**Background**
Warehouses and plants want pallets moved from floor lanes to conveyors, tables and low racks at night and at weekends, when nobody is there to drive. They need a driverless pallet forklift of the walkie stacker kind, which a person can still take by hand to recover or park it. The maker builds welded industrial trucks and will sell about 200 of these a year.

**Goals**
- Lift 1,588 kg onto a surface 1,829 mm high.
- Set the pallet down at least 500 mm further forward than where it is carried.
- Correct the load by 60 mm to either side, and by 2 degrees down and 3 degrees up.
- Travel laden at 1 m/s or more.
- Last 250,000 full-load placements.
- Stand safely on a level floor with the rated load raised and fully forward.

**Constraints**
- Pallet: 1,219 x 1,016 x 140 mm, load centre 610 mm. Forks must hook onto an ISO 2328 class II carriage.
- Battery: the customers' 24 V tray, 787 x 337 x 465 mm and 350 kg, changed from the side without a crane.
- Size in travel trim: at most 3.1 m long over everything, 1.5 m wide and 2.2 m high.
- Mass: at most 2,700 kg with battery.
- Indoors, on dry level concrete, 5 to 40 °C, two shifts a day.
- People walk in the same aisles. ISO 3691-4 applies, with personnel detection and emergency stops.
- Build cost: at most 70,000 dollars. At this volume, large dedicated tools can't be paid back.
- The shop has no belt deburrer, so the edges of large plates are broken by hand with a grinder.

# The design

Positions are in mm from the front of the drive end's skirt (y) and from the floor (z).

**1. What the far pallet asks for**

The pallet's feet hang 121 below its deck. To clear a 1,829 surface, the tops of the forks must pass 1,950. With 580 of reach, the load's centre is at y = 2,613. That position sizes nearly everything.

**2. Wheels out towards the load**

A counterbalanced truck has its front axle behind the load. Fork shank, carriage and 500 of reach put the load about 1.25 m ahead of it: 1,588 x 1.25 = 1,985 kg m. At the 2,700 kg limit, with its centre 0.7 m behind the axle, the truck offers only 1,890.

Two straddle legs carry the load wheels to y = 1,682, which cuts the overhang to 0.93 m. Battery, power unit and steel plates beside the drive wheel balance it. With these alone I estimate 2,100 kg, with the centre of mass near y = 868, and the truck would tip at about 1,840 kg of load. Three 19 plates in the box under the battery floor, about 100 kg and 1.108 m from the load wheels' pivots, raise that to (2,100 x 0.814 + 100 x 1.108) / 0.931 = 1,955 kg. They are welded to the belly plate before it closes the box.

The truck then weighs 2,200 kg, perhaps 2,500 once every section is weighed. The drive wheel at y = 215 keeps (1,820 - 1,588 x 0.931) / 1.467 = 233 kg, or 399 kg at the higher mass.

That is little grip: 0.6 x 233 x 9.81 = 1,370 N. With the reach out or the load high, the truck may only creep at 0.3 m/s, from which it stops in about 0.12 m. Braking towards a high load lightens the drive wheel further, so that distance must be worked out and tested. Each leg has two wheels in a rocker, so they share the load over joints in the floor.

The legs stand 662 from the middle, which leaves a pallet between them 82 to either side. With the legs 60 further in it would have only 22, too little for the 60 of side shift.

**3. A mast within 2.2 m**

A one-stage mast must hold 1,900 of travel plus 572 between carriage rollers, about 2.6 m with the rollers themselves. That breaks the 2.2 m limit. Two stages stand 1,785 high. One central 63 mm ram of 975 stroke raises the inner mast, and two leaf chains move the carriage twice as far, 1,950.

Ram force is 2 x (1,588 + 564) x 9.81 + 163 x 9.81 = 43.8 kN, taking 564 kg for carriage to forks and 163 kg for the inner mast. On 3,117 mm² that is 141 bar, against a 180 bar relief valve.

**4. Reaching with arms, not with longer forks**

Telescopic forks would put the load 1.11 m from the shank. A solid 100 x 40 fork would see 7.8 kN x 1,110 / 26,667 mm³ = 324 MPa, and a split one more. At 610 it sees 178 MPa. So the whole fork carriage moves, on two crossed pairs of arms, 770 between pivot and roller and 25.4 thick. They are pinned at the top and roll in upright tracks below.

Fully out, pivot and roller stand only 770 x cos 64° = 338 apart in height. A moment of about 27 kN m gives 27 / 0.338 / 2 = 40 kN at each top pivot. The arms are therefore 450 HB plate, and the pivot hubs pass through them into cross tubes.

**5. Correcting the load at the forks**

A plate hangs on two pins, and an 80 mm cylinder pushes its foot 220 below them. The load needs 15.6 kN x 0.70 m = 10.9 kN m; the drive is rated at 17.5. The fork plate slides along this plate on greased acetal pads. About 90 kN of pad force at friction 0.2 resists with 18 kN, and the 50/25 cylinder pulls 26.5 kN at relief pressure. Load-holding valves lock both movements.

**6. A drive that turns in its own bay**

A motor lying beside the wheel would sweep some 330 from the steering axis (half the tyre 50, motor 228, brake 55); the bay walls stand at 198. The 2.5 kW motor therefore stands upright on the axis, over spur gears (17:77) and a spiral bevel set (8:41), 23.2:1 in all.

- Traction: rolling takes about 4,090 kg x 9.81 x 0.02 x 0.127 m = 102 N m; the drive is rated at 235. At 2,170 rpm the truck does 1.24 m/s.
- Steering: turning the tyre on the spot takes about 15 kN x 0.6 x 25 mm = 225 N m. The gear motor gives 70 x 76/17 = 313 N m.
- Bearings: the wheel is dished, so the large taper bearing sits 16 from the tyre's middle.

**7. Lines across moving joints**

The motor leads hang in a clamped loop above the brake, which allows 90 degrees of steering each way. Two hoses and a cable run over a pulley on the inner mast, then in clamps along the inner arms to the reach frame, where they serve its valve bank. Only these three cross the mast, because the valves rise with the cylinders they serve. The pallet camera and switch have no line of their own in the model yet: the bank's cable must carry their signals too, or pulley and clamps need room for a fourth line.

**8. Seeing and stopping**

Two safety scanners look out through slots in the skirt. Two more look 174 above the floor, over the legs and under a pallet carried 200 up. Five stereo cameras and four lidars serve navigation. The safety controller opens two contactors in series and drops the spring brake. Above 165 bar a pressure sensor bars lifting and reaching out until the load is set down. With an estimated tenth more pressure for friction, a rising load of about 1,740 kg reaches that.

**9. Making 200 a year within the cost**

- Frame, mast and reach: laser-cut plate and sawn sections, mostly in S355, welded. Pivot seats are bored in line after welding, because weld shrinkage would misalign them.
- Skirt and body covers: laser-cut and bent sheet. Console and head shells: thermoformed ABS on simple tools.
- Gear case: two ductile iron sand castings, drafted and then machined.
- Oil tank: rotomoulded HDPE.
- Control panel and grip shells: injection moulded in fairly small tools, with 3 mm walls and draft.
- Bought: forks, cylinders, bearings, bevel set, motors, pump, valves, battery, scanners, lidars and controllers.

**Assembly**

1. Weld and coat the chassis; fit rockers, castors and scanners.
2. Bolt in the controllers on their heat plate. Build the gear case and steering on the drive deck; slide the unit in from the front.
3. Fit the valve block, pump and tank.
4. Bolt on the outer mast; lower in the inner mast with ram and carriage.
5. Pin on the scissors and reach frame, then tilt plate, fork plate and forks.
6. Fit electronics, posts, console, tiller and head.
7. Roll in the battery; close gates and covers.

For service, the battery rolls out sideways once its plug is pulled and the battery lid and one gate are off. A hatch opens the console, and the blue covers come off with three screws each.

**Check against the brief**

| Target | Verdict |
|---|---|
| 1,588 kg to 1,829 mm | not shown under load: as drawn, the pallet's feet reach 1,879; the sag of mast, arms and forks must be worked out against the 50 to spare |
| 500 mm forward | met: 580 |
| 60 mm sideways | met: 75, also with the load between the legs, where it has room for 82 |
| 2° down, 3° up | met: 3° and 4° |
| 1 m/s laden | met: 1.24 |
| 250,000 placements | fatigue of the welds in arms, mast and legs to be worked out, then to be tested |
| Stable with load out | to be tested |
| Pallet, fork carriage, battery | met: forks 40 thick in openings 102 high; plate 407 high with lips 16 thick; 337 tray through a 342 window |
| 3.1 x 1.5 x 2.2 m | met: about 2.75 x 1.47 x 1.92; about 2.9 long with a pallet |
| 2,700 kg | not shown: 2,200 to 2,500 is an estimate; all parts must be summed, and plates lightened if they pass the limit |
| Indoor duty, two shifts | battery's running time and heat at 40 °C to be tested |
| ISO 3691-4 | four scanners and two emergency stops are drawn; stopping distances and safety circuits to be tested |
| 70,000 dollars | not costed, so the parts list must be priced before release; served by bent and thermoformed covers and catalogue units |

Trade-offs and weak spots:

- At 2,200 kg the truck tips at about 1,955 kg of load. The pressure cut-off is set to act before that, while the load rises; at rest the same load shows less pressure, so this is to be tested. The relief valve alone would not protect it. The cut-off is set on each truck with a weighed 1,740 kg and, once tripped, bars reaching out until the load is set down.
- Load wheels carry up to an estimated 964 kg of their 1,000 with the load shifted sideways, and 996 if the truck weighs 2,500. Wheels with a higher rating must be found that fit the rockers, at 102 x 75.
- Mast rollers press their tracks at an estimated 720 MPa, close to the 750 I allow. The roller forces must be calculated from the summed masses, and harder tracks, or larger rollers with wider channels, chosen if the pressure exceeds 750.
- The skirt scanners see along the flanks only as far as the truck's own cross beam. Behind it the pair at the mast's foot must guard them, but a wedge about 50 wide beside the beam stays hidden from both pairs; a test must show that a person's leg is still seen there.
- Hand grinding of edges remains a real cost on every truck.

The model that follows doesn't yet show the stronger load wheels or the pallet camera's and switch's connections. Until they are in, the cut-off is set, the flank test is passed and the table's open rows are settled, the truck can't be released to work near people.

design.py (build123d, millimetres) builds the pieces and their assembly, and ends with product, the parts list, where each made piece names the folder of its shop programs. Part 1 of 8:

FILE: design.py
"""Driverless walkie reach stacker: 1588 kg to 1829 mm. x runs across, y from the drive end to the forks, z up."""
import functools
import math

from build123d import *


X, Y, Z = Vector(1, 0, 0), Vector(0, 1, 0), Vector(0, 0, 1)
LOW = (Align.CENTER, Align.CENTER, Align.MIN)
CUT = Mode.SUBTRACT
PITCH = {3: 0.5, 4: 0.7, 5: 0.8, 6: 1.0, 8: 1.25, 10: 1.5, 12: 1.75, 16: 2.0}
CLEAR = {3: 3.4, 4: 4.5, 5: 5.5, 6: 6.6, 8: 9, 10: 11, 12: 13.5, 16: 17.5}
CIRCLIP = {12: (11.5, 1, 1.1), 15: (14.3, 1, 1.1), 20: (19, 1.2, 1.3), 25: (23.9, 1.2, 1.3), 35: (33, 1.5, 1.6), 55: (52, 2, 2.15)}  # DIN 471: groove diameter, ring, groove width
TIGHT, BALL_TIGHT = 0.03, 0.015  # in their housings: a taper bearing's cup, a ball bearing's outer ring
DOWEL_OVER, DOWEL_TIGHT, DOWEL_SLIP, STOP_PIN_HOLE = 0.01, 7.98, 8.02, 9.97  # m6 dowels, and the holes reamed for them
GEAR_TIGHT, CROWN_TIGHT = 0.04, 0.05  # the traction gears are shrunk on at 150 C: the fit carries the torque, the key backs it up
SHIM, CROWN_SHIM = 0.5, 1  # behind the taper bearings' cups, chosen at assembly: two set the bevel pinion's depth and preload, the crown's sets the backlash, the cover's the axle's preload
P2, P3, P5, P6, P10, P13, P16, P19, P25 = 1.9, 3.04, 4.76, 6.35, 9.53, 12.7, 15.88, 19.05, 25.4  # stock sheet and plate


def sin(a):
    return math.sin(math.radians(a))


def cos(a):
    return math.cos(math.radians(a))


def tan(a):
    return math.tan(math.radians(a))


def at(origin, z_dir=Z, x_dir=None):
    return Plane(origin, x_dir=x_dir, z_dir=z_dir).location


def point(place, x=0, y=0, z=0):
    return (place * Pos(x, y, z)).position


def ring(radius, count, start=0):
    return [(radius * cos(start + 360 * k / count), radius * sin(start + 360 * k / count)) for k in range(count)]


def grid(xs, ys):
    return [(x, y) for x in xs for y in ys]


# ---- skirt and chassis ----
FRONT_HALF, SWEEP = 167, 20  # the flat of the front, and the angle at which the flanks fall back
SKIRT_HALF, SKIRT_END, SKIRT_BEND = 537, 420, 16
SKIRT_Z, SKIRT_TOP, SKIRT_SIDE_TOP = 65, 317, 300
SLOT_Z, SLOT_FROM_X = (128, 162), 239  # the scanners look out here; the slots run out at the skirt's ends, so that they see along the flanks
SKIRT_BOLT_Y = (275, 385)
SIGN, SIGN_Z = (300, 152), 196
BODY_HALF = 447
BAY_HALF = BODY_HALF - P13
BULKHEAD_Y, BACK_Y = 410, 815  # front faces of the two bulkheads
BAY_Y, WING_Y = BULKHEAD_Y + P25, BACK_Y + P25
LEDGE_Z, WALL_X, WALL_Y, DECK_Z, SHELF_Z = 271, 198, 45, 335, 780
LEDGE_TOP, DECK_TOP, SHELF_TOP = LEDGE_Z + P25, DECK_Z + P25, SHELF_Z + P13
SIDE_Y = 260
DECK_BOLTS = grid((-WALL_X - P19 / 2, WALL_X + P19 / 2), (75, 315))
BELLY_Z, BEAM, BEAM_HALF = 50, 101.6, 715
BEAM_TOP = BELLY_Z + BEAM
WING_HALF, WING_TOP, WING_SCREWS = 490, 900, grid((-565, -495, 495, 565), [190])  # the screws plug the threads for lashing eyes
LEG_X, LEG_W, LEG_H, LEG_END, LEG_TIP = 662, 101.6, 76.2, 1550, 1795  # a pallet between the legs has room for the whole side shift
STRAP_W, STRAP_TIP, STRAP_Y, GUSSET_LENGTH = 88.9, 40, (BACK_Y - BEAM + 20, 1200, 1400), 290  # a strap under each leg's root and a gusset on it carry its moment
LOAD_WHEEL_D, LOAD_WHEEL_W = 102, 75
ROCKER_Y, ROCKER_DROP, ROCKER_ARM, ROCKER_SWING, ROCKER_PLAY = 1682, 30, 60, 5, 0.75  # the two wheels of a leg share its load through a rocker
ROCKER_Z, ROCKER_INSIDE = LOAD_WHEEL_D / 2 + ROCKER_DROP, LEG_W / 2 - ROCKER_PLAY - P10
ROCKER_AXLES, AXLE_END_D = grid((-ROCKER_ARM, ROCKER_ARM), [-ROCKER_DROP]), 16
CHEEK_TOP = 122
SCANNER_AT, SCANNER_SCREWS = (468, 200), grid((-34, 34), (-34, 34))
REAR_SCANNER_AT = (446, WING_Y + 56)  # they look over legs and gussets and under the carried load
WEIGHT_LAYERS, WEIGHT_BAR = 3, (76.2, 114.3, 225)  # the counterweight keeps the drive wheel gripping with the load reached out
STAY, STAY_X, STAY_AT = (50.8, 38.1), WALL_X + P19 + WEIGHT_BAR[2], (BULKHEAD_Y - WEIGHT_BAR[0] / 2, (SKIRT_Z + SLOT_Z[0]) / 2)  # it holds the skirt under its slot
SKIRT_BOLTS = [*grid(SKIRT_BOLT_Y, [LEDGE_Z + P25 / 2]), STAY_AT]
CASTOR_AT, CASTOR_Z, CASTOR_SCREWS = (380, 240), LEDGE_Z - WEIGHT_LAYERS * P25 - P13, grid((-20, 20), (-52, 52))
CASTOR_D, CASTOR_TRAIL, CASTOR_CLEAR, CASTOR_TRAVEL, CASTOR_FLANGE, CASTOR_SPRING = 100, 35, 3, 15, 8, 54  # sprung stabilisers, just clear of a level floor
CASTOR_RACE, CASTOR_AXLE = -CASTOR_FLANGE - CASTOR_SPRING, CASTOR_D / 2 + CASTOR_CLEAR - CASTOR_Z
BATTERY, BATTERY_Y, BATTERY_Z = (787, 337, 465), 619, 211
CELL_TOP, PLUG_X, DRAINS = BATTERY[2] - 34, 155, grid((-255, 255), [BATTERY_Y])
ROLLER_X, ROLLER_D = (-340, -170, 0, 170, 340), 38
GATE_TOP, GATE_SCREWS, LID_SCREW_Y, LID_SCREW_Z, BUFFER_Z = 718, grid((435, 802), (235, 640)), (500, 750), 695, 450
GATE_X, LID_END = BODY_HALF + P10, 780
HOSE_SLOT, HOSE_SLOT_SIZE, POWER_HOLE, FAN_AT, FAN_SCREWS = (-150, 701), (130, 38), (100, 702), (0, 700), grid((-52.5, 52.5), (-52.5, 52.5))
WIDE_HOLE, NARROW_HOLE, SCANNER_HOLE = 50, 30, (395, 252)  # bushed for cables
HOSE_X, HOSE_PITCH, CLAMP_T = -144, 18, 22  # middle of the lines that go up the mast
BULKHEAD_CLAMP, LOOP_CLAMP, CARRIAGE_CLAMP_Z = (HOSE_X, 865), (70, 262.5), 560

# ---- covers and console ----
COVER_Y, COVER_Z = 11.7, 298  # apex of the blue covers' faces, and the covers' lower edge
CENTRE_Y = COVER_Y + P2 / cos(SWEEP)
CREASE_Z, CREASE = 530, 14
CORNER_R, BLUE_TOP, BLUE_REAR_TOP, BLUE_END = 60, 815, 845, 421
FASTENER_S, FASTENER_Z = 116, 349  # along the flank, and high
BLUE_SCREW_Y, BLUE_SCREW_Z = 395, (400, 700)
TAB_AT = (200, 97)  # a screw holds hood and centre cover here
TRIM_GAP = 0.15  # under the trimmed rim of a formed shell
HOOD_WALL, HOOD_LEDGE, HOOD_TOP, SLOPE_Y, SLOPE = 3, 820, 1135, 200, 21.5
HOOD_PLAN = [(328, 76), (400, 102), (442, 150), (442, 360)]
HOOD_SIDE, HOOD_REAR = 11.5, 3  # lean of the walls
HOOD_LUG_X, HOOD_LUG_Z = 220, 815
HATCH, HATCH_Z, HATCH_SCREWS, HATCH_NUT = (500, 210, 20), 970, grid((-268, 0, 268), (-123, 123)), 7  # in the hood's rear wall
SLOPE_FACE = at((0, SLOPE_Y, HOOD_LEDGE), (0, -cos(SLOPE), sin(SLOPE)), X)
CLIP_AT, CLIP, CLIP_SCREWS = (-200, 201), (290, 42, 16), (-110, 110)
PANEL_AT, PANEL, PANEL_SCREWS = (138, 198), (276, 196, 20), grid((-100, 100), (-80, 80))
DISPLAY_AT, DISPLAY, DISPLAY_SCREWS = (-53, 9), (100, 108, 12), (-42, 42)
RESET_AT, BUTTONS_AT = (90, 44), [(34, -20), (84, -20)]
SOFT_KEYS_AT, SOFT_KEYS = (-118, DISPLAY_AT[1]), (18, 100, 1)
KEY_AT, HORN_AT, KEY_LUG = (-330, 50), (-258, 58), 13.4
STOP_Z = 890
STOP_FACE, RIGHT_STOP_FACE = (at((s * (HOOD_PLAN[-1][0] - (STOP_Z - SHELF_TOP) * tan(HOOD_SIDE)), y, STOP_Z), (s * cos(HOOD_SIDE), 0, sin(HOOD_SIDE))) for s, y in ((-1, 318), (1, 325)))
STOP_BASE = 16
ROOT_R = 1.5  # in the inside corners of the mouldings: half their wall

# ---- drive and steering ----
STEER_Y, WHEEL_D, WHEEL_W = 215, 254, 100
AXLE_Z = WHEEL_D / 2
SPUR_MODULE, MOTOR_TEETH, SPUR_TEETH, MOTOR_SHAFT = 2, 17, 77, 15
BEVEL_MODULE, BEVEL_TEETH, CROWN_TEETH, BEVEL_FACE = 4, 8, 41, 27
CROWN_R = BEVEL_MODULE * CROWN_TEETH / 2
RING_MODULE, RING_TEETH, STEER_TEETH = 4, 76, 17
BEVEL_X, PINION_X = SPUR_MODULE * (MOTOR_TEETH + SPUR_TEETH) / 2, RING_MODULE * (RING_TEETH + STEER_TEETH) / 2
DRUM_X, DRUM_R, DRUM_BORE, COVER_SCREWS = (60, 136), 103, 170, ring(94, 6, 30)
NECK_SEAT, CASE_Z, CASE_FLOOR, LID_Z, SPUR_Z = 218, 262, 282, 314, (286, 308)
UPPER_CUP_Z, SHAFT_RELIEF = CASE_Z + 14, (30, 5)  # a well in the cast floor keeps it clear of the motor's shaft
CASE_SCREWS, CASE_DOWELS, CASE_SCREW = grid((74, 118), (-55, 55)), grid([BEVEL_X], (-40, 40)), 40
CARRIER_RIM, COVER_END = 7, 174
CASE_END, OIL_HOLE, DRAIN_R = -52, 14, 73  # M14 x 1.5
LEVEL_AT = (CASE_END, -16, 298)  # oil stands to the level hole, so the spur teeth dip and both taper bearings are under it
LID_SCREWS = [(-40, -55), (-40, 55), (79, -98), (79, 98), (157, -73), (157, 73)]
LID_DOWELS, LID_SLOT = [(28, -78), (121, 93)], 2  # the lid takes the second in a slot, so much longer than wide, that points at the first
LID_SLOT_ENDS = [Vector(LID_DOWELS[1]) + (Vector(LID_DOWELS[1]) - Vector(LID_DOWELS[0])).normalized() * side * LID_SLOT / 2 for side in (-1, 1)]
LID_TOP = LID_Z + P16
SMALL_BEARING, AXLE_BEARING, COVER_BEARING = (30, 55, 17, 13), (40, 80, 24.75, 19), (30, 62, 25, 19.5)  # 32006, 32208 and 33206: bore, outside, width, cup
FLANGE_X, INNER_BEARING_X, SHAFT_END = (-28, -12), 4, 152  # the wheel is dished, so that the large bearing stands nearly over the middle of the tyre
HUB_X = (INNER_BEARING_X + AXLE_BEARING[2], SHAFT_END - COVER_BEARING[2])
WHEEL_BOLTS, WHEEL_WEB = ring(42.5, 5), 14
SLEW_Z, SLEW_H, SLEW_BORE, SLEW_D = DECK_TOP - 3, 35, 160, 295
SLEW_INNER, SLEW_OUTER = ring(92, 12, 15), ring(135, 12, 15)
TURRET_R, TURRET_H = 106, SLEW_Z - LID_TOP
VENT_AT, VENT_D, TURRET_DOWEL = (91, 0), 8, (-91, 0)  # air rises over the still middle of the spur wheel, through lid and turret; the dowel keeps their holes in line
BREATHER_AT, BREATHER_THREAD = (TURRET_R, 0, TURRET_H / 2), 12  # in the turret, 45 above the oil
RING_Z = (395, 418)
STEER_PINION_Z, STEER_HUB, STEER_KEY = (RING_Z[0] - 1, RING_Z[1] + 1), (40, 15), (8, 7, 36)  # the pinion slides onto its shaft; the hub makes room for a key that carries the torque
STEER_HUB_Z = STEER_PINION_Z[0] - STEER_HUB[1]
STEER_KEY_Z = (STEER_HUB_Z + STEER_PINION_Z[1]) / 2
STOP_PIN_DEPTH, STOP_PINS = 18, [(140 * cos(a), 140 * sin(a)) for a in (-116, 116)]  # they meet the bridge at 92 degrees
MOTOR_TOP, MOTOR_SCREWS, STUD_Z, STUD_TURN, STUDS_Y = 660, ring(57.5, 4), 610, 120, (-32, 0, 32)
BRAKE_H, BRAKE_SCREWS, ENCODER_SCREWS = 55, ring(66, 3, 90), ring(34, 2)
ROTOR_MAGNET, MAGNET_PLAY = (12, 20, 10), 0.05  # the encoder reads this ring: bore, outside, height; the play is for retaining compound
BRIDGE_Z, PILLARS, STEER_SCREWS = 428, [(PINION_X, -68), (PINION_X, 68), (PINION_X + 60, 0)], grid((-40, 40), (-40, 40))
BRIDGE_TOP = BRIDGE_Z + P13
STEER = Pos(0, STEER_Y, 0)
AXLE = at((0, STEER_Y, AXLE_Z), X, Z)

# ---- hydraulics and electrics ----
PUMP_AT, PUMP_FEET, PUMP_EARS, MOUNT_H = (-330, 338), grid((-52, 52), [-52]), grid((-72, 72), [300]), 15
PUMP_Z, EAR_Y = LEDGE_TOP + MOUNT_H, BULKHEAD_Y - MOUNT_H - PUMP_AT[1]
TANK_AT, TANK, TANK_WALL = (-322, 180), (200, 112, 380), 5
TANK_RODS = [(TANK_AT[0] + 22, TANK_AT[1] + y) for y in (-60.3, 60.3)]
TANK_PEG = (TANK_AT[0] - TANK[0] / 2 - 7.8, TANK_AT[1] + 15)
SUCTION, RETURNS, FILLER_X = (PUMP_AT[0] - TANK_AT[0], TANK[1] / 2, MOUNT_H + 40), [(64, -20), (-14, -20), (64, 16)], -58
SUCTION_HOLE, RETURN_HOLE, HORN_SEAT = 26, 20, (340, 370)
SPIGOT_END, DIP_D, DIP_WALL, DIP_MITRE, DIP_GAP = 12, 15.875, 1.2, 45, 8  # the returns end 120 under the lowest oil level, and open away from the suction
DIP_LENGTH = TANK[2] - SPIGOT_END - TANK_WALL - DIP_GAP - DIP_D / 2 * tan(DIP_MITRE)
MANIFOLD_AT, MANIFOLD = (-165, 450), (152, 62, 75)
VALVE_X, MANIFOLD_BOLTS, PORT_D, PORT_PITCH = (-40, 5, 48), [(-62, 62), (24, 14)], 14.29, 1.411  # ports 9/16-18 UNF
GALLERY_Z = (15, 42)
PORT_SEAT, PORT_THREAD = (15.6, 12, 2.5), 13  # SAE J1926-1, size 6: the O-ring's seat (diameter, angle, depth), and the full thread
CAVITY_SEAT, CAVITY_THREAD = (21.8, 15, 2.4), 16  # ISO 6149-1, M20 x 1.5
CAVITY_BORE, LAND_SEAT, LAND = (18.5, 40), (15.1, 15, 2), (14, 54)  # the bore round the side port; the lead-in and the reamed land of the nose seal
RELIEF_BAR, OVERLOAD_BAR = 180, 165  # the rated load takes 141 bar at rest, and 155 while it rises
HEAT_PLATE_AT, HEAT_PLATE, HEAT_BOLTS = (280, 605), (290, 330), grid((-132, 132), (-152, 152))
CONTACTOR, BRANCH_FUSE = (90, 60, 65), (90, 28, 28)
CONTROLLERS = {"traction": ((-62, 58), (150, 150, 70)), "pump": ((-62, -78), (150, 110, 60)), "steering": ((80, -88), (110, 90, 45)), "fuse": ((80, -21), (100, 36, 32)),
               "contactor": ((80, 97), CONTACTOR), "second contactor": ((80, 32), CONTACTOR), "steering fuse": ((-55, -150), BRANCH_FUSE), "logic fuse": ((65, -150), BRANCH_FUSE)}
TRAY_Y, TRAY_X, TRAY_Z = 288, (-262, 408), SHELF_TOP + MOUNT_H
TRAY_TOP = TRAY_Z + P6
TRAY_MOUNTS = grid((-245, 392), (TRAY_Y - 40, TRAY_Y + 40))
MODULES = {"computer": (-130, (200, 96, 65)), "safety": (28, (100, 96, 70)), "switch": (124, (76, 96, 36)), "converter": (328, (100, 96, 40))}
VALVE_BOARD_X, VALVE_BOARD, VALVE_BOARD_SCREWS = 220, (100, 90), grid((-45, 45), (-40, 40))
VALVE_PLUGS = {"supply": (-40, -2), "lift": (-28, -34), "lower": (-16, -34), "bank": (17, -34)}
CONSOLE_HOLE, SAFETY_HOLE = (-320, 305), (124, 219)

# ---- mast; heights as drawn, with the ram 40 out ----
RAM_OUT, RAM_STROKE = 40, 975
MAST_W, MAST_H, MAST_WALL = 146.05, 57.15, 19.05
MAST_HALF, INNER_HALF, CARRIAGE_HALF = 321, 261.5, 202
MAST_REAR = WING_Y + P19 + P10
MAST_Y = MAST_REAR + MAST_W / 2
MAST_Z, MAST_TOP, INNER_Z = BELLY_Z + P25, 1785, 118
BACK_BAR_Z, MAST_BOLTS = (220, 820), grid((-358, 358), (-27, 27))
TIE_Y, TIE_END, TIE_H, MID_TIE_Z = 842, 910, 50.8, 1360
MAST_ROLLER, MAST_ROLLER_Z, CARRIAGE_ROLLER_Z = (45, 107.7, 33), (178, 785), (220, 792)  # rollers are sold in graded diameters and picked to suit the channel
STUB_HOLE, STUB_SHOULDER, STUB_SPIGOT = 45, 3, 10  # a plug weld fills the hole behind the spigot and carries the roller's load
ROLLER_SET = 0.08  # a stub is welded in towards the flange that its roller bears on: the lower ones back, the upper ones towards the load
PAD_SHIM, PAD_PLAY = 0.91, 0.2  # shims of 0.3 to 1.9 are picked to suit the welded channels
RAM_Y, RAM_TUBE, RAM_D, RAM_TOP = MAST_Y, 82.55, 63, 1400
SHEAVE_Z, SHEAVE_W, CHAIN_X, CHAIN_R = 1560, 36, 78, 62
HANGER_X = CHAIN_X + SHEAVE_W / 2 + 0.5
PULLEY_W, CHAIN_D = 56, 18
HOSE_GROOVES = [PULLEY_W / 2 + k * HOSE_PITCH for k in (-1, 0, 1)]
COLLAR_SCREWS, COLLAR_SLOT, COLLAR_WASHER = (-28, 28), (24, 13), (10.5, 30, 2.5)  # the slots let the ram stand on its foot, 7 higher or lower; washers ISO 7093
DRAW_WIRE_X, DRAW_WIRE_SCREWS = 155, (-18, 18)
CABLE_CLIP_AT, CLIP_LOOP, CLIP_T = (-38, 1420), (-14, 4.5), 1.5  # on each upright, from its middle; it holds the mast lidar's cable
POD_BOX, POD_BOX_WALL, POD_BOX_Y, POD_BOX_Z, POD_BOX_SCREWS = (95.25, 88.9, 325), 5, 960, 1440, (50, 275)
POD_BOX_X, POD_BOX_MID = MAST_HALF + POD_BOX[0] / 2, POD_BOX_Z + POD_BOX[2] / 2
DOME_SCREWS = grid((-30, 30), (-30, 30))

# ---- reach, drawn fully out ----
REACH, ARM, ARM_SHUT = 580, 770, 112
CARRIAGE_Y, FRAME_Z, FRAME_TOP, FRAME_HALF = 1025, 115, 955, 290
TRACK_W, TRACK_H, TRACK_WALL = 107.95, 41.275, 11.112
LINER, LINER_Z = (28, 2.66, 520), 120  # on the flange that the roller presses
PIVOT_Z, PIVOT_D, HUB_D = 915, 34.925, 76.2
HUB_INBOARD, INNER_TUBE_WALL, OUTER_TUBE_WALL = 30, P13, P6  # the hubs pass through the arms and are butt-welded to the cross tubes, which take their bending
REAR_Y = CARRIAGE_Y + P19 + TRACK_W / 2
FRONT_Y = REAR_Y + ARM_SHUT + REACH
ARM_OPEN, ARM_CLOSED = (math.degrees(math.asin(y / ARM)) for y in (ARM_SHUT + REACH, ARM_SHUT))
INNER_ARM, OUTER_ARM = Pos(0, REAR_Y, PIVOT_Z) * Rot(ARM_OPEN, 0, 0), Pos(0, FRONT_Y, PIVOT_Z) * Rot(-ARM_OPEN, 0, 0)
HUB_SHIM, CENTRE_SHIM = 1, 2  # picked to suit the weldments
INNER_ARM_X, OUTER_ARM_X, HUB_END = 182.2, 217, FRAME_HALF - TRACK_WALL - HUB_SHIM - 0.4
CENTRE_D, CENTRE_SEAT, CENTRE_BUSH, BOSS_D, BOSS_FLANGE_D = 60, 55, (65, 30), 82, 96  # the pin is fast in the inner arm and turns in the outer one
BOSS_BEVEL = 5  # the outer boss ends flush with its arm; a groove weld fills this bevel and is dressed flat
ARM_ROLLER, ARM_ROLLER_X = (35, 80, 29), 245.5  # NUTR 3580
ARM_BOX, ARM_BEAM_S, ROD_S, REACH_X = 76.2, 115, 210, 135  # along the inner arms
HOSE_BAR, HOSE_BAR_S, FEED_X, BRANCH_X = (25.4, P10), 330, -58, 45  # beam and bar clamp the valve bank's feed and its lines to the reach cylinders
ARM_CLAMP_SCREWS = [(x + side * (lines * HOSE_PITCH / 2 + 5), 0) for x, lines in ((FEED_X, 3), (BRANCH_X, 5)) for side in (-1, 1)]
CARRIAGE_SHELF_Z, REACH_BASE = 230, (1015, 300)
REACH_SHUT, REACH_OPEN = (math.dist(REACH_BASE, (REAR_Y + ROD_S * sin(a), PIVOT_Z - ROD_S * cos(a))) for a in (ARM_CLOSED, ARM_OPEN))
REACH_EYE = 30
REACH_LUG_X = [side * REACH_X + way * (REACH_EYE / 2 + 0.5 + P16 / 2) for side in (-1, 1) for way in (-1, 1)]
FACE_Y = FRONT_Y + TRACK_W / 2
VALVE_BANK_Z, VALVE_BANK_SCREWS = 775, grid((-70, 70), (-30, 30))

# ---- tilt, side shift, forks ----
TILT_DOWN, TILT_UP, SHIFT = 3, 4, 75
TILT_Y, TRUNNION_Z, TILT_Z = FACE_Y + P19 + 52, 478, 258  # middle of the tilt plate
TILT_BASE_Y, TILT_ROD_Y, TILT_EYES = TILT_Y - 249, TILT_Y - 34, (110, 40)
STIFFENER_X, STIFFENER_Z = (64, 280), TILT_Z + 20  # the tilt rod's pin goes in under it
TILT_SHORT, TILT_LONG = (math.dist((TILT_BASE_Y, TILT_Z), tuple(point(Pos(0, TILT_Y, TRUNNION_Z) * Rot(a, 0, 0), 0, TILT_ROD_Y - TILT_Y, TILT_Z - TRUNNION_Z))[1:]) for a in (-TILT_DOWN, TILT_UP))
RAIL_W, RAIL_H, RAIL_WALL, RAIL_HALF, RAIL_Z, PAD_SCREWS = 63.5, 38.1, 12.7, 300, (185, 552), (-170, 0, 170)
PAD_T, PAD_ROOM = 5.2, 0.7  # a pad goes into any rolled rail, and the tilt plate, as rolled, runs in it with 1.6 of play
SHIFT_Z, SHIFT_BASE_X, SHIFT_LENGTH, SHIFT_LEAN, NIPPLES = 368, -225, 400, 60, (-85, 85)  # the ports lean back into the reach plate's window
KEEPER_SCREWS = [(-32, -15), (-32, 15)]
FORK_PLATE_Y, FORK_PLATE_Z, FORK_PLATE_H, FORK_PLATE_HALF = TILT_Y + RAIL_W / 2, 166, 407, 470  # ISO 2328 class II
FORK_PLATE_TOP, FORK_Y = FORK_PLATE_Z + FORK_PLATE_H, FORK_PLATE_Y + P16
PAYLOAD = 1588
FORK_X, FORK, FORK_Z = 250, (100, 40, 1067), FORK_PLATE_Z - 76
BACKREST_TOP, BACKREST_LOW, BACKREST_W, BACKREST_BOLT_Z = 1055, 350, 50.8, (400, 520)
BAR_X, ROD_Z, BACKREST_RAIL_Z, BACKREST_FLATS = (-320, -160, 0, 160, 320), (751, 944), 640, (38.1, 31.75)
CAMERA_Z, PALLET_SWITCH_Z, SENSOR_SCREWS = 245, FORK_Z + FORK[1] + 10, (-32, 32)  # the switch faces the edge of the pallet's deck
GUARD_X, GUARD_W, GUARD_Z = 50, 38.1, 120

# ---- tiller ----
TILLER_Y, TILLER_DOWN, TILLER_TURN = 125, 80, 90
HOUSING_Z, HOUSING_D, TILLER_BEARING, SPINDLE_BORE, DISC_Z = (745, 815), 76, (35, 62, 14), 12, (824, 836)
SENSOR_POSTS, SENSOR_POST_H, DISC_R = grid((-50, 50), [0]), 45, 46
TILLER_MAGNET = (SPINDLE_BORE, 24, 5)  # the angle sensor reads this ring, which lies flush in the spindle's foot
HINGE_Y, HINGE_Z, TUBE_GAP = -5, 885, 50
TUBE_W, TUBE_D, TUBE_WALL = 63.5, 50.8, 3.175
TUBE_Y, KNEE_Z, KNEE, NECK_LENGTH, HEAD_LEAN = HINGE_Y - 13.4, 1180, 52, 135, 25
YOKE_X, STOP_POST_D = 6, 19
STOP_POSTS = grid((-47.6, 47.6), [TILLER_Y + YOKE_X + P16 + STOP_POST_D / 2])  # the yoke meets them
DETENT_Z, DETENT, DETENT_GAP = sum(DISC_Z) / 2, (10, 19), 0.5  # a spring plunger in each stop post holds the tiller straight
BALL_D, BALL_STROKE, DIMPLE = 6, 2, (2.5, 4, 4.6)  # the dimple's drill, depth and countersink
DETENT_WAYS = [Vector(x, y - TILLER_Y).normalized() for x, y in STOP_POSTS]
BALL_R = DISC_R - DIMPLE[2] / 2 + BALL_D / 2 / sin(45)
BUTTON_TRAVEL, PLUNGERS, PLUNGER_D, PLUNGER_TOP = 4, grid((-16, 16), [-13]), 8, 50  # the belly button yields along the tiller
DRIVE_ZONE, CAM_R, PITCH_SENSOR_Y, PITCH_SCREWS, PITCH_CABLE_Y = (10, 70), 25, 39, grid([4], (-9, 9)), 70  # outside these angles of the tiller the brake is on
KEYPAD, KEYPAD_Z, KEYPAD_SCREWS, KEYPAD_CABLE = (66, 56, 10), 156, grid((-27, 27), [-10]), (-16, -18)
SPRING_BASE, SPRING_TOP = (HINGE_Y - 21, HINGE_Z - 18), (TUBE_Y, HINGE_Z + 185)
SPRING_LONG = math.dist(SPRING_BASE, SPRING_TOP)
NECK = Pos(0, TUBE_Y, KNEE_Z) * Rot(KNEE, 0, 0)
GRIP = NECK * Pos(0, 0, NECK_LENGTH) * Rot(HEAD_LEAN - KNEE, 0, 0)
GRIP_TOP, GRIP_HALF, GRIP_SCREW_Z, SPINE_TOP, THROTTLE_Z, THROTTLE_SCREWS = 212, 45, (40, 115), 156, 176, (-14, 14)
NECK_CABLE = (18, 16)
LOOP_HALF, LOOP_D = 168, 27  # upright at full lock, a loop passes its post with 25 to spare for the fingers
BOOT_SCREWS, LOOP_SCREWS, GRIP_WALL, GRIP_DRAFT, SPINE_HALF = (-33, 33), grid((-LOOP_HALF, LOOP_HALF), [83]), 3, 3, 22  # the mould's halves shut on each other at the draft's angle

# ---- posts and sensor head ----
POST_D, POST_WALL, POST_BEND = 57.15, 3.175, 150
POST_FOOT, POST_HEAD, POST_KNEES = (325, 392), (250, 340), (1160, 1490)
FOOT_SCREWS, CAP_SCREWS, CAP_H = grid((-48, 48), (-18, 22)), ring(19, 3, 90), 16
POST_OFFSET = math.dist(POST_FOOT, POST_HEAD)
POST_LEAN = math.degrees(math.atan2(POST_OFFSET, POST_KNEES[1] - POST_KNEES[0]))
HEAD_Z, SHELL, PILLAR_H = 1722, 3, 120
HEAD_DECK = HEAD_Z + P6
HEAD_TOP = HEAD_DECK + PILLAR_H + SHELL
POD_AT, POD_TURN, POD_LEANS, POD_RIM = (230, 198), 38, [9, 4.5, 5, 3, 5.5], HEAD_Z - P10 - TRIM_GAP
POD_PLAN = [*((POD_AT[0] + s * cos(POD_TURN), POD_AT[1] + s * sin(POD_TURN)) for s in (-93, 110)), (325, 400), (205, 400), (150, 235)]
LIDAR_DIP, WEDGE_D, WEDGE_H, LIDAR_SCREWS, WEDGE_SCREWS = 25, 101.6, 22, ring(44.5, 3, 90), ring(26, 3, 90)
WEDGE_ANGLE = LIDAR_DIP - POD_LEANS[0]
LIDAR_DROP, LIDAR_BRACKET, LIDAR_STANDOFF, WEDGE_FLOOR, BRACKET_SCREWS = 111, (76.2, P16), 10, 8, (-26, 26)  # a bar from the head plate carries each lidar; the pod only covers it
POD_SCREWS, NOSE_PILLAR, PILLARS_AT = [(170, 185), (216, 382), (250, 386)], (75, 118), [(60, 215), (175, 300)]
CROWN_PLAN = [(171, 152), (309, 260), (256, 400)]
CROWN_LEAN = 4
NOSE_HALF, NOSE_Y, NOSE_REAR, NOSE_REAR_HALF, CHIN = 46, 5, 150, 152, [(5, 1778), (45, 1712), (150, 1668)]
BEACON_Y, LIDAR_HOLE = 50, (200, 315)
SEAL_FREE, SEAL = 2, 1.6  # flat rubber seals, free and as fitted
LENS_Z, BASELINE, STEREO_BOARD, STEREO_SCREWS, MOUNT_SCREWS = 1758, 90, (112, 32, 2), [(-25, 0), (25, 0)], (-35, 35)
LENS_REACH = 40  # from a camera mount's face to the front of its lenses


def pod_face(side):
    """On the front face of a pod at the parting: z looks out, y is up."""
    out = Vector(side * sin(POD_TURN), -cos(POD_TURN), 0)
    return at((side * POD_AT[0], POD_AT[1], HEAD_Z), out, Z.cross(out))


def wedge_seat(side):
    """On a pod's front wall."""
    return pod_face(side) * Rot(POD_LEANS[0], 0, 0) * Pos(side * 12, -LIDAR_DROP, 0)


def lidar_seat(side):
    return wedge_seat(side) * Rot(WEDGE_ANGLE, 0, 0) * Pos(0, 0, WEDGE_H)


# Each stereo camera, on its mount's face: z looks out, y is up.
CAMERAS = [at((0, 62, LENS_Z), -Y, X), *(pod_face(side) * Pos(side * 8, LENS_Z - HEAD_Z, -LENS_REACH - 9) for side in (-1, 1)), *(at((x, 352, LENS_Z), Y, -X) for x in (-110, 110))]


# ======== features ========

def outline(*corners):
    """A face through corners (u, v), or (u, v, radius) where one is rounded."""
    face = Face(Wire.make_polygon([c[:2] for c in corners]))
    for c in corners:
        if len(c) > 2:
            face = face.fillet_2d(c[2], [face.vertices().sort_by_distance((*c[:2], 0))[0]])
    return face if face.normal_at().Z > 0 else -face


def mirrored(*half):
    """The corners of a right half, followed by those of the left."""
    return [*half, *((-c[0], *c[1:]) for c in reversed(half))]


def handed(side, corners):
    return [(side * c[0], *c[1:]) for c in corners]


def inset(corners, by):
    """A counter-clockwise polygon with each edge moved in: by one distance, or by one for each edge."""
    by = by if isinstance(by, list) else [by] * len(corners)
    lines = []
    for a, b, d in zip(corners, corners[1:] + corners[:1], by):
        n = Vector(a[1] - b[1], b[0] - a[0]).normalized()
        lines.append((n.X, n.Y, n.X * a[0] + n.Y * a[1] + d))
    return [((c * e - f * b) / (a * e - d * b), (a * f - d * c) / (a * e - d * b)) for (a, b, c), (d, e, f) in zip(lines[-1:] + lines, lines)]


def frustum(low, z0, high, z1):
    """A solid with flat flanks between two polygons whose edges are parallel."""
    low, high = level(low, z0), level(high, z1)
    flanks = [(low[k - 1], low[k], high[k], high[k - 1]) for k in range(len(low))]
    return Solid(Shell([Face(Wire.make_polygon(corners)) for corners in (low, high, *flanks)])).fix()


def block(x0, x1, y0, y1, z0, z1, mode=Mode.ADD):
    with Locations(((x0 + x1) / 2, (y0 + y1) / 2, (z0 + z1) / 2)):
        Box(abs(x1 - x0), abs(y1 - y0), abs(z1 - z0), mode=mode)


def bosses(d, length, way, points, mode=Mode.ADD):
    with Locations(*[at(p, way) for p in points]):
        Cylinder(d / 2, length, align=LOW, mode=mode)


def holes(d, depth, way, points):
    bosses(d, depth, way, points, CUT)


def drafted(d, length, way, points, mode=Mode.ADD):
    """Moulded bosses or wells that are d across at points and grow by 1 degree a side."""
    with Locations(*[at(p, way) for p in points]):
        Cone(d / 2, d / 2 + length * tan(1), length, align=LOW, mode=mode)


def tapped(m, depth, way, points):
    """Blind threads, drilled three pitches deeper."""
    holes(m, depth, way, points)
    holes(round(m - PITCH[m] + 0.01, 1), depth + 3 * PITCH[m], way, points)


def countersunk(m, depth, way, points):
    holes(CLEAR[m], depth, way, points)
    with Locations(*[at(p, way) for p in points]):
        Cone(1.12 * m, CLEAR[m] / 2, 1.12 * m - CLEAR[m] / 2, align=LOW, mode=CUT)


def seal_seats(seat, way, points):
    """The cones in which O-rings seal: seat is (diameter at the mouth, angle, depth)."""
    d, angle, depth = seat
    with Locations(*[at(p, way) for p in points]):
        Cone(d / 2, d / 2 - depth * tan(angle), depth, align=LOW, mode=CUT)


def circles(d, points):
    with Locations(*points):
        Circle(d / 2, mode=CUT)


def level(points, z):
    return [(x, y, z) for x, y in points]


def upright(points, y, about=(0, 0)):
    return [(about[0] + x, y, about[1] + z) for x, z in points]


def moved(points, by):
    return [(x + by[0], y + by[1]) for x, y in points]


def turn(*corners, mode=Mode.ADD):
    """Revolves a half section of (radius, z) corners about z."""
    revolve(Plane.XZ * outline(*corners), Axis.Z, mode=mode)


def keyway(width, length, centre, way, along, depth):
    """A round-ended seat for a parallel key (DIN 6885) under centre."""
    extrude(Plane(centre, x_dir=along, z_dir=way) * key_outline(width, length), amount=depth, mode=CUT)


def key_outline(width, length):
    with BuildSketch(mode=Mode.PRIVATE) as shape:
        SlotOverall(length, width)
    return shape.sketch


def involute(module, teeth, backlash):
    """The outline of a 20 degree spur gear with a tooth on +x."""
    pitch = module * teeth / 2
    base, root, tip = pitch * cos(20), pitch - 1.25 * module, pitch + module
    inv = lambda r: math.sqrt(max(r * r / base ** 2 - 1, 0)) - math.acos(min(base / r, 1))
    half = lambda r: (math.pi * module / 2 - backlash) / (2 * pitch) + inv(pitch) - inv(r)
    polar = lambda r, a: Vector(r * math.cos(a), r * math.sin(a))
    start = max(base, root)
    radii = [start + (tip - start) * (k / 4) ** 1.5 for k in range(5)]
    edges = []
    for k in range(teeth):
        mid, step = 2 * math.pi * k / teeth, 2 * math.pi / teeth
        for way in (-1, 1):
            edges.append(Edge.make_spline([polar(r, mid + way * half(r)) for r in radii]))
            if root < start:
                edges.append(Edge.make_line(polar(root, mid + way * half(start)), polar(start, mid + way * half(start))))
        edges.append(Edge.make_three_point_arc(polar(tip, mid - half(tip)), polar(tip, mid), polar(tip, mid + half(tip))))
        edges.append(Edge.make_three_point_arc(polar(root, mid + half(start)), polar(root, mid + step / 2), polar(root, mid + step - half(start))))
    face = Face(Wire.combine(edges)[0])
    if root < base:
        face = face.fillet_2d(0.46 * module, [v for v in face.vertices() if Vector(v).length < root + 0.01])
    return face if face.normal_at().Z > 0 else -face


def bend(a, b, angle, radius, t):
    """A bend about the line from a to b, with the brake's k factor."""
    return a, b, angle, radius, 0.38 if radius <= t else 0.43 if radius <= 3 * t else 0.5


def allowance(angle, radius, t):
    return math.radians(abs(angle)) * (radius + bend(0, 0, angle, radius, t)[4] * t)


def deduction(angle, radius, t):
    """How much shorter the blank is than the two outside lengths to a bend's apex."""
    return 2 * (radius + t) * tan(abs(angle) / 2) - allowance(angle, radius, t)


def folded(blank):
    """Folds a blank (sketch, thickness, a point that stays flat, bends from the outermost in)."""
    sketch, t, base, bends = blank
    part = Solid.extrude(sketch.faces()[0], (0, 0, t))
    for a, b, angle, radius, _ in bends:
        a, b, width = Vector(a), Vector(b), allowance(angle, radius, t)
        out = (b - a).normalized().cross(Z)
        a, b, out = (b, a, -out) if (Vector(base) - a).dot(out) > 0 else (a, b, out)
        zone = Solid.make_box(width, (b - a).length + 0.2, t, Plane(a - out * width / 2 - (b - a).normalized() * 0.1, x_dir=out, z_dir=Z))
        axis = Axis(a - out * width / 2 + Z * (t + radius if angle > 0 else -radius), out.cross(Z) * math.copysign(1, angle))
        pieces = [s if s.is_inside((*base, t / 2)) else s.translate(-out * width).rotate(axis, abs(angle)) for s in (part - zone).solids()]
        pieces += [Solid.revolve(s.faces().sort_by(Axis(a, out))[0], abs(angle), axis) for s in (part & zone).solids()]
        part = pieces[0].fuse(*pieces[1:], tol=1e-4).solid()
    with BuildPart(mode=Mode.PRIVATE) as sheet:
        add(part)
    return sheet.part


# ======== standard parts ========

KEY_SIZE = {3: 2.5, 4: 3, 5: 4, 6: 5, 8: 6, 10: 8, 12: 10, 16: 14}
CAP_HEAD = {3: 5.5, 4: 7, 5: 8.5, 6: 10, 8: 13, 10: 16, 12: 18, 16: 24}
CIRCLIP_LUGS = {12: (3.3, 1.8, 1.7, 3.3), 15: (3.6, 2.2, 1.7, 3.3), 20: (4, 2.6, 2, 3.6), 25: (4.4, 3, 2, 4.2), 35: (5.6, 3.9, 2.5, 5), 55: (7.2, 5.4, 2.5, 6.5)}  # lug, back, plier hole, gap
BUTTON_HEAD = {3: (5.7, 2), 4: (7.6, 2.5), 5: (9.5, 3), 6: (10.5, 4), 8: (14, 5), 10: (17.5, 6), 16: (28, 10)}
WASHER = (6.4, 12, 1.6)  # ISO 7089 M6
HEXAGON = {5: (8, 3.5, 4.7), 6: (10, 4, 5.2), 8: (13, 5.3, 6.8), 10: (16, 6.4, 8.4), 12: (18, 7.5, 10.8), 16: (24, 10, 14.8)}  # across flats, bolt head, nut


def hexagon(flats, z0, z1, mode=Mode.ADD):
    extrude(Pos(0, 0, z0) * outline(*ring(flats / math.sqrt(3), 6)), amount=z1 - z0, mode=mode)


@functools.cache
def standard(name):
    """A screw, nut, washer, rod, dowel or insert by its catalogue name."""
    kind, size = name.split()
    d, *rest = (int(v) for v in size.lstrip("M").split("x"))
    length = rest[0] if rest else 0
    with BuildPart() as part:
        if kind in ("ISO4762", "ISO7380", "ISO10642", "ISO4017", "ROD"):
            turn((0, 0), (d / 2, 0), (d / 2, 0.1 * d - length), (0.4 * d, -length), (0, -length))
        if kind == "ISO4762":
            turn((0, 0), (CAP_HEAD[d] / 2, 0), (CAP_HEAD[d] / 2, 0.9 * d), (CAP_HEAD[d] / 2 - 0.1 * d, d), (0, d))
            hexagon(KEY_SIZE[d], 0.45 * d, d, CUT)
        elif kind == "ISO7380":
            head, key = BUTTON_HEAD[d]
            turn((0, 0), (head / 2, 0), (head / 2, 0.09 * d), (0.41 * head, 0.33 * d), (0.22 * head + 0.3, 0.55 * d), (0, 0.55 * d))
            hexagon(key, 0.2 * d, d, CUT)
        elif kind == "ISO10642":
            turn((0, 0), (1.12 * d, 0), (d / 2, -0.62 * d), (0, -0.62 * d))
            hexagon(BUTTON_HEAD[d][1], -0.4 * d, 0, CUT)
        elif kind == "ISO4017":
            hexagon(HEXAGON[d][0], 0, HEXAGON[d][1])
        elif kind in ("ISO4032", "ISO4035"):
            hexagon(HEXAGON[d][0], 0, HEXAGON[d][2] if kind == "ISO4032" else d / 2)
            Cylinder(d / 2, 3 * d, mode=CUT)
        elif kind == "ISO8734":
            r = (d + DOWEL_OVER) / 2
            turn((0, 0), (r - 0.4, 0), (r, 0.8), (r, length - 0.8), (r - 0.4, length), (0, length))
        elif kind == "ISO7089":
            turn((WASHER[0] / 2, 0), (WASHER[1] / 2, 0), (WASHER[1] / 2, WASHER[2]), (WASHER[0] / 2, WASHER[2]))
        elif kind == "INSERT":
            turn((d / 2, 0), (d / 2 + 0.5, 0), (d / 2 + 0.5, -length), (d / 2, -length))
    return part.part


def sleeve(bore, outside, z0, z1, edge=0):
    with BuildPart() as part:
        turn((bore / 2, z0), (outside / 2, z0), (outside / 2, z1), (bore / 2, z1))
        if edge:
            chamfer(part.edges().filter_by(GeomType.CIRCLE), edge)
    return part.part


def inner_ring(bore, outside, width):
    return sleeve(bore, bore + 0.32 * (outside - bore), 0, width)


def outer_ring(bore, outside, width):
    """With its balls or rollers and seals."""
    return sleeve(bore + 0.32 * (outside - bore) + 0.1, outside, 0, width, 0.3)


def taper_cup(bore, outside, width, cup):
    """Its back lies on z = 0."""
    with BuildPart() as part:
        turn((0.42 * outside, 0), (outside / 2 - 1, 0), (outside / 2, 1), (outside / 2, cup), (0.42 * outside + cup * tan(14), cup))
    return part.part


def taper_cone(bore, outside, width, cup):
    """Inner ring with its rollers; its back lies on z = width."""
    race, rib = 0.42 * outside - 0.05, bore / 2 + 0.18 * (outside - bore)
    with BuildPart() as part:
        turn((bore / 2, 0), (bore / 2 + 3, 0), (bore / 2 + 3, 2), (race + 2 * tan(14), 2), (race + (width - 3) * tan(14), width - 3), (rib, width - 3), (rib, width), (bore / 2 + 1, width), (bore / 2, width - 1))
    return part.part


def circlip(d):
    groove, t, _ = CIRCLIP[d]
    lug, band, eye, gap = CIRCLIP_LUGS[d]
    inner, across = groove / 2, gap / 2 + eye
    down = math.sqrt((inner + lug - eye) ** 2 - across ** 2)
    with BuildPart() as part:
        with BuildSketch() as flat:
            with Locations((0, 0.2 * band)):
                Circle(inner + 0.8 * band)
            with Locations(*grid((-across, across), [-0.6 * inner])):
                Rectangle(2 * eye, inner + lug, align=(Align.CENTER, Align.MAX))
            Circle(inner + lug, mode=Mode.INTERSECT)
            Circle(inner, mode=CUT)
            Rectangle(gap, inner + 2 * lug, align=(Align.CENTER, Align.MAX), mode=CUT)
            fillet(flat.vertices(), 0.15 * band)
            circles(eye, grid((-across, across), [-down]))
        extrude(amount=t)
    return part.part


def parallel_key(width, height, length):
    """It lies along x on z = 0."""
    with BuildPart() as part:
        extrude(key_outline(width, length), amount=height)
    return part.part


PIN_PLAY, PIN_NECK, PIN_TIGHT = 0.04, 10, 0.04


def headed_pin(d, grip, neck=PIN_NECK):
    """The head bears on z = 0, and the neck under it is driven into the lug; the circlip's groove begins at z = -grip."""
    groove, _, width = CIRCLIP[d]
    r, head, end = (d - PIN_PLAY) / 2, d / 2 + 4, -grip - width - 3.5
    seat = [((d + PIN_TIGHT) / 2, 0), ((d + PIN_TIGHT) / 2, -neck), (r, -neck - 1)] if neck else [(r, 0)]
    with BuildPart() as pin:
        turn((0, 5), (head - 1, 5), (head, 4), (head, 0), *seat, (r, -grip), (groove / 2, -grip), (groove / 2, -grip - width), (r, -grip - width), (r, end + 1), (r - 1, end), (0, end))
    return pin.part


def clip_on(places, grip):
    """Where the circlips of headed pins sit."""
    return [p * Pos(0, 0, -grip - 0.05) * Rot(180, 0, 0) for p in places]


def clamp_screws(lines):
    return grid((-lines * HOSE_PITCH / 2 - 5, lines * HOSE_PITCH / 2 + 5), [0])

def hose_clamp(lines, d=13):
    """Both halves, lying on z = 0; the lines run along y."""
    with BuildPart() as clamp:
        Box(lines * HOSE_PITCH + 22, 25, CLAMP_T, align=LOW)
        holes(d, 25, Y, [((k - (lines - 1) / 2) * HOSE_PITCH, -12.5, CLAMP_T / 2) for k in range(lines)])
        holes(CLEAR[6], CLAMP_T, Z, level(clamp_screws(lines), 0))
    return clamp.part


def cable_bush(hole):
    """Its flange lies on z = 0."""
    r = hole / 2
    with BuildPart() as bush:
        turn((r - 3, -P25), (r - 0.5, -P25), (r + 0.4, 3 - P25), (r + 0.4, 0), (r + 2.5, 0), (r + 2.5, 2), (r - 3, 2))
    return bush.part


def box_tube(w, h, wall, length):
    with BuildPart() as tube:
        with BuildSketch():
            RectangleRounded(w, h, 2 * wall)
            RectangleRounded(w - 2 * wall, h - 2 * wall, wall, mode=CUT)
        extrude(amount=length)
    return tube.part


def channel(w, h, wall):
    """The section: its back lies on the x axis, the flanges point to +y."""
    return outline(*mirrored((w / 2, 0), (w / 2, h), (w / 2 - wall, h), (w / 2 - wall, wall)))


def bar(w, h, length):
    with BuildPart() as part:
        Box(w, h, length, align=LOW)
    return part.part


# ======== chassis ========

def flank_y(x, offset):
    """y of a swept flank whose apex lies offset behind the front of the skirt."""
    return offset + (x - FRONT_HALF) * tan(SWEEP)


def flank(side, offset, s=0, z=0):
    """On a flank, s from its apex: z points into the truck, y up."""
    inward = Vector(-side * sin(SWEEP), cos(SWEEP), 0)
    return at((side * (FRONT_HALF + s * cos(SWEEP)), offset + s * sin(SWEEP), z), inward, Z.cross(inward))


def make_front_bulkhead():
    with BuildPart() as plate:
        with BuildSketch(Plane.XZ):
            add(outline(*mirrored((BAY_HALF, SKIRT_Z), (BAY_HALF, SHELF_Z))))
            with Locations(HOSE_SLOT):
                SlotOverall(*HOSE_SLOT_SIZE, mode=CUT)
            circles(114, [FAN_AT])
            circles(WIDE_HOLE, [POWER_HOLE])
        extrude(amount=-P25)
        tapped(4, 12, Y, upright(FAN_SCREWS, 0, FAN_AT))
        tapped(8, 18, Y, upright(HEAT_BOLTS, 0, HEAT_PLATE_AT) + upright(MANIFOLD_BOLTS, 0, MANIFOLD_AT) + upright([HORN_SEAT], 0))
        tapped(6, 12, Y, upright(PUMP_EARS, 0, (PUMP_AT[0], PUMP_Z)))
    return plate.part


def make_rear_bulkhead():
    """Its wings carry the legs, its face the mast."""
    with BuildPart() as plate:
        with BuildSketch(Plane.XZ):
            add(outline(*mirrored((BEAM_HALF + 10, BELLY_Z), (BEAM_HALF + 10, 160, 25), (WING_HALF, 290, 60), (WING_HALF, 745, 60), (BODY_HALF - 10, WING_TOP, 30))))
            circles(16, [p for z in BACK_BAR_Z for p in moved(MAST_BOLTS, (0, z))])
            circles(10, WING_SCREWS)
        extrude(amount=-P25)
        tapped(6, 12, Y, upright(clamp_screws(5), 0, BULKHEAD_CLAMP))
    return plate.part


def make_side_plate():
    """The battery passes through its window; the strap above takes the pull of the mast."""
    front, rear, sill, strap = BATTERY_Y - BATTERY[1] / 2 - 2.5, BATTERY_Y + BATTERY[1] / 2 + 2.5, BATTERY_Z - 11, BATTERY_Z + BATTERY[2] + 14
    with BuildPart() as plate:
        with BuildSketch(Plane.YZ):
            add(outline((SIDE_Y, LEDGE_TOP), (BULKHEAD_Y, LEDGE_TOP), (BULKHEAD_Y, SKIRT_Z), (BACK_Y - BEAM, SKIRT_Z), (BACK_Y - BEAM, BEAM_TOP), (BACK_Y, BEAM_TOP), (BACK_Y, GATE_TOP),
                        (BAY_Y, GATE_TOP), (BAY_Y, SHELF_Z), (SIDE_Y, SHELF_Z)))
            add(outline((front, sill, 8), (rear, sill, 8), (rear, strap, 8), (front, strap, 8)), mode=CUT)
            circles(8, GATE_SCREWS)
            circles(6, grid([BLUE_SCREW_Y], BLUE_SCREW_Z))
        extrude(amount=P13 / 2, both=True)
    return plate.part


def make_cross_beam():
    return box_tube(BEAM, BEAM, P10, 2 * BEAM_HALF)


def make_beam_cap():
    with BuildPart() as plate:
        with BuildSketch():
            RectangleRounded(BEAM - 10, BEAM - 10, 12)
            Circle(4, mode=CUT)  # vent
        extrude(amount=P6)
    return plate.part


def make_battery_floor():
    with BuildPart() as plate:
        with BuildSketch():
            add(outline(*mirrored((BAY_HALF, BAY_Y), (BAY_HALF, BACK_Y))))
            circles(20, DRAINS)
        extrude(amount=P19)
    return plate.part


def make_belly_plate():
    """With the battery floor it closes the box between the sills."""
    with BuildPart() as plate:
        with BuildSketch():
            add(outline(*mirrored((BAY_HALF, BAY_Y), (BAY_HALF, BACK_Y - BEAM))))
            circles(30, DRAINS)
        extrude(amount=P25)
    return plate.part


def make_belly_weight():
    """Three layers of it fill the box over the belly plate, against tipping with the load reached out."""
    with BuildPart() as plate:
        with BuildSketch():
            add(outline(*mirrored((BAY_HALF - 8, BAY_Y + 8), (BAY_HALF - 8, BACK_Y - BEAM - 8))))
            circles(30, DRAINS)
        extrude(amount=P19)
    return plate.part


def make_roller_rail():
    low = BEAM_TOP + P19
    with BuildPart() as plate:
        with BuildSketch(Plane.XZ):
            add(outline(*mirrored((BAY_HALF - 20, low), (BAY_HALF - 20, BATTERY_Z + 25, 8))))
            with Locations(*grid(ROLLER_X, [BATTERY_Z - ROLLER_D / 2 + 40.1])):
                SlotCenterToCenter(80, 12.2, rotation=90, mode=CUT)
        extrude(amount=P6 / 2, both=True)
    return plate.part
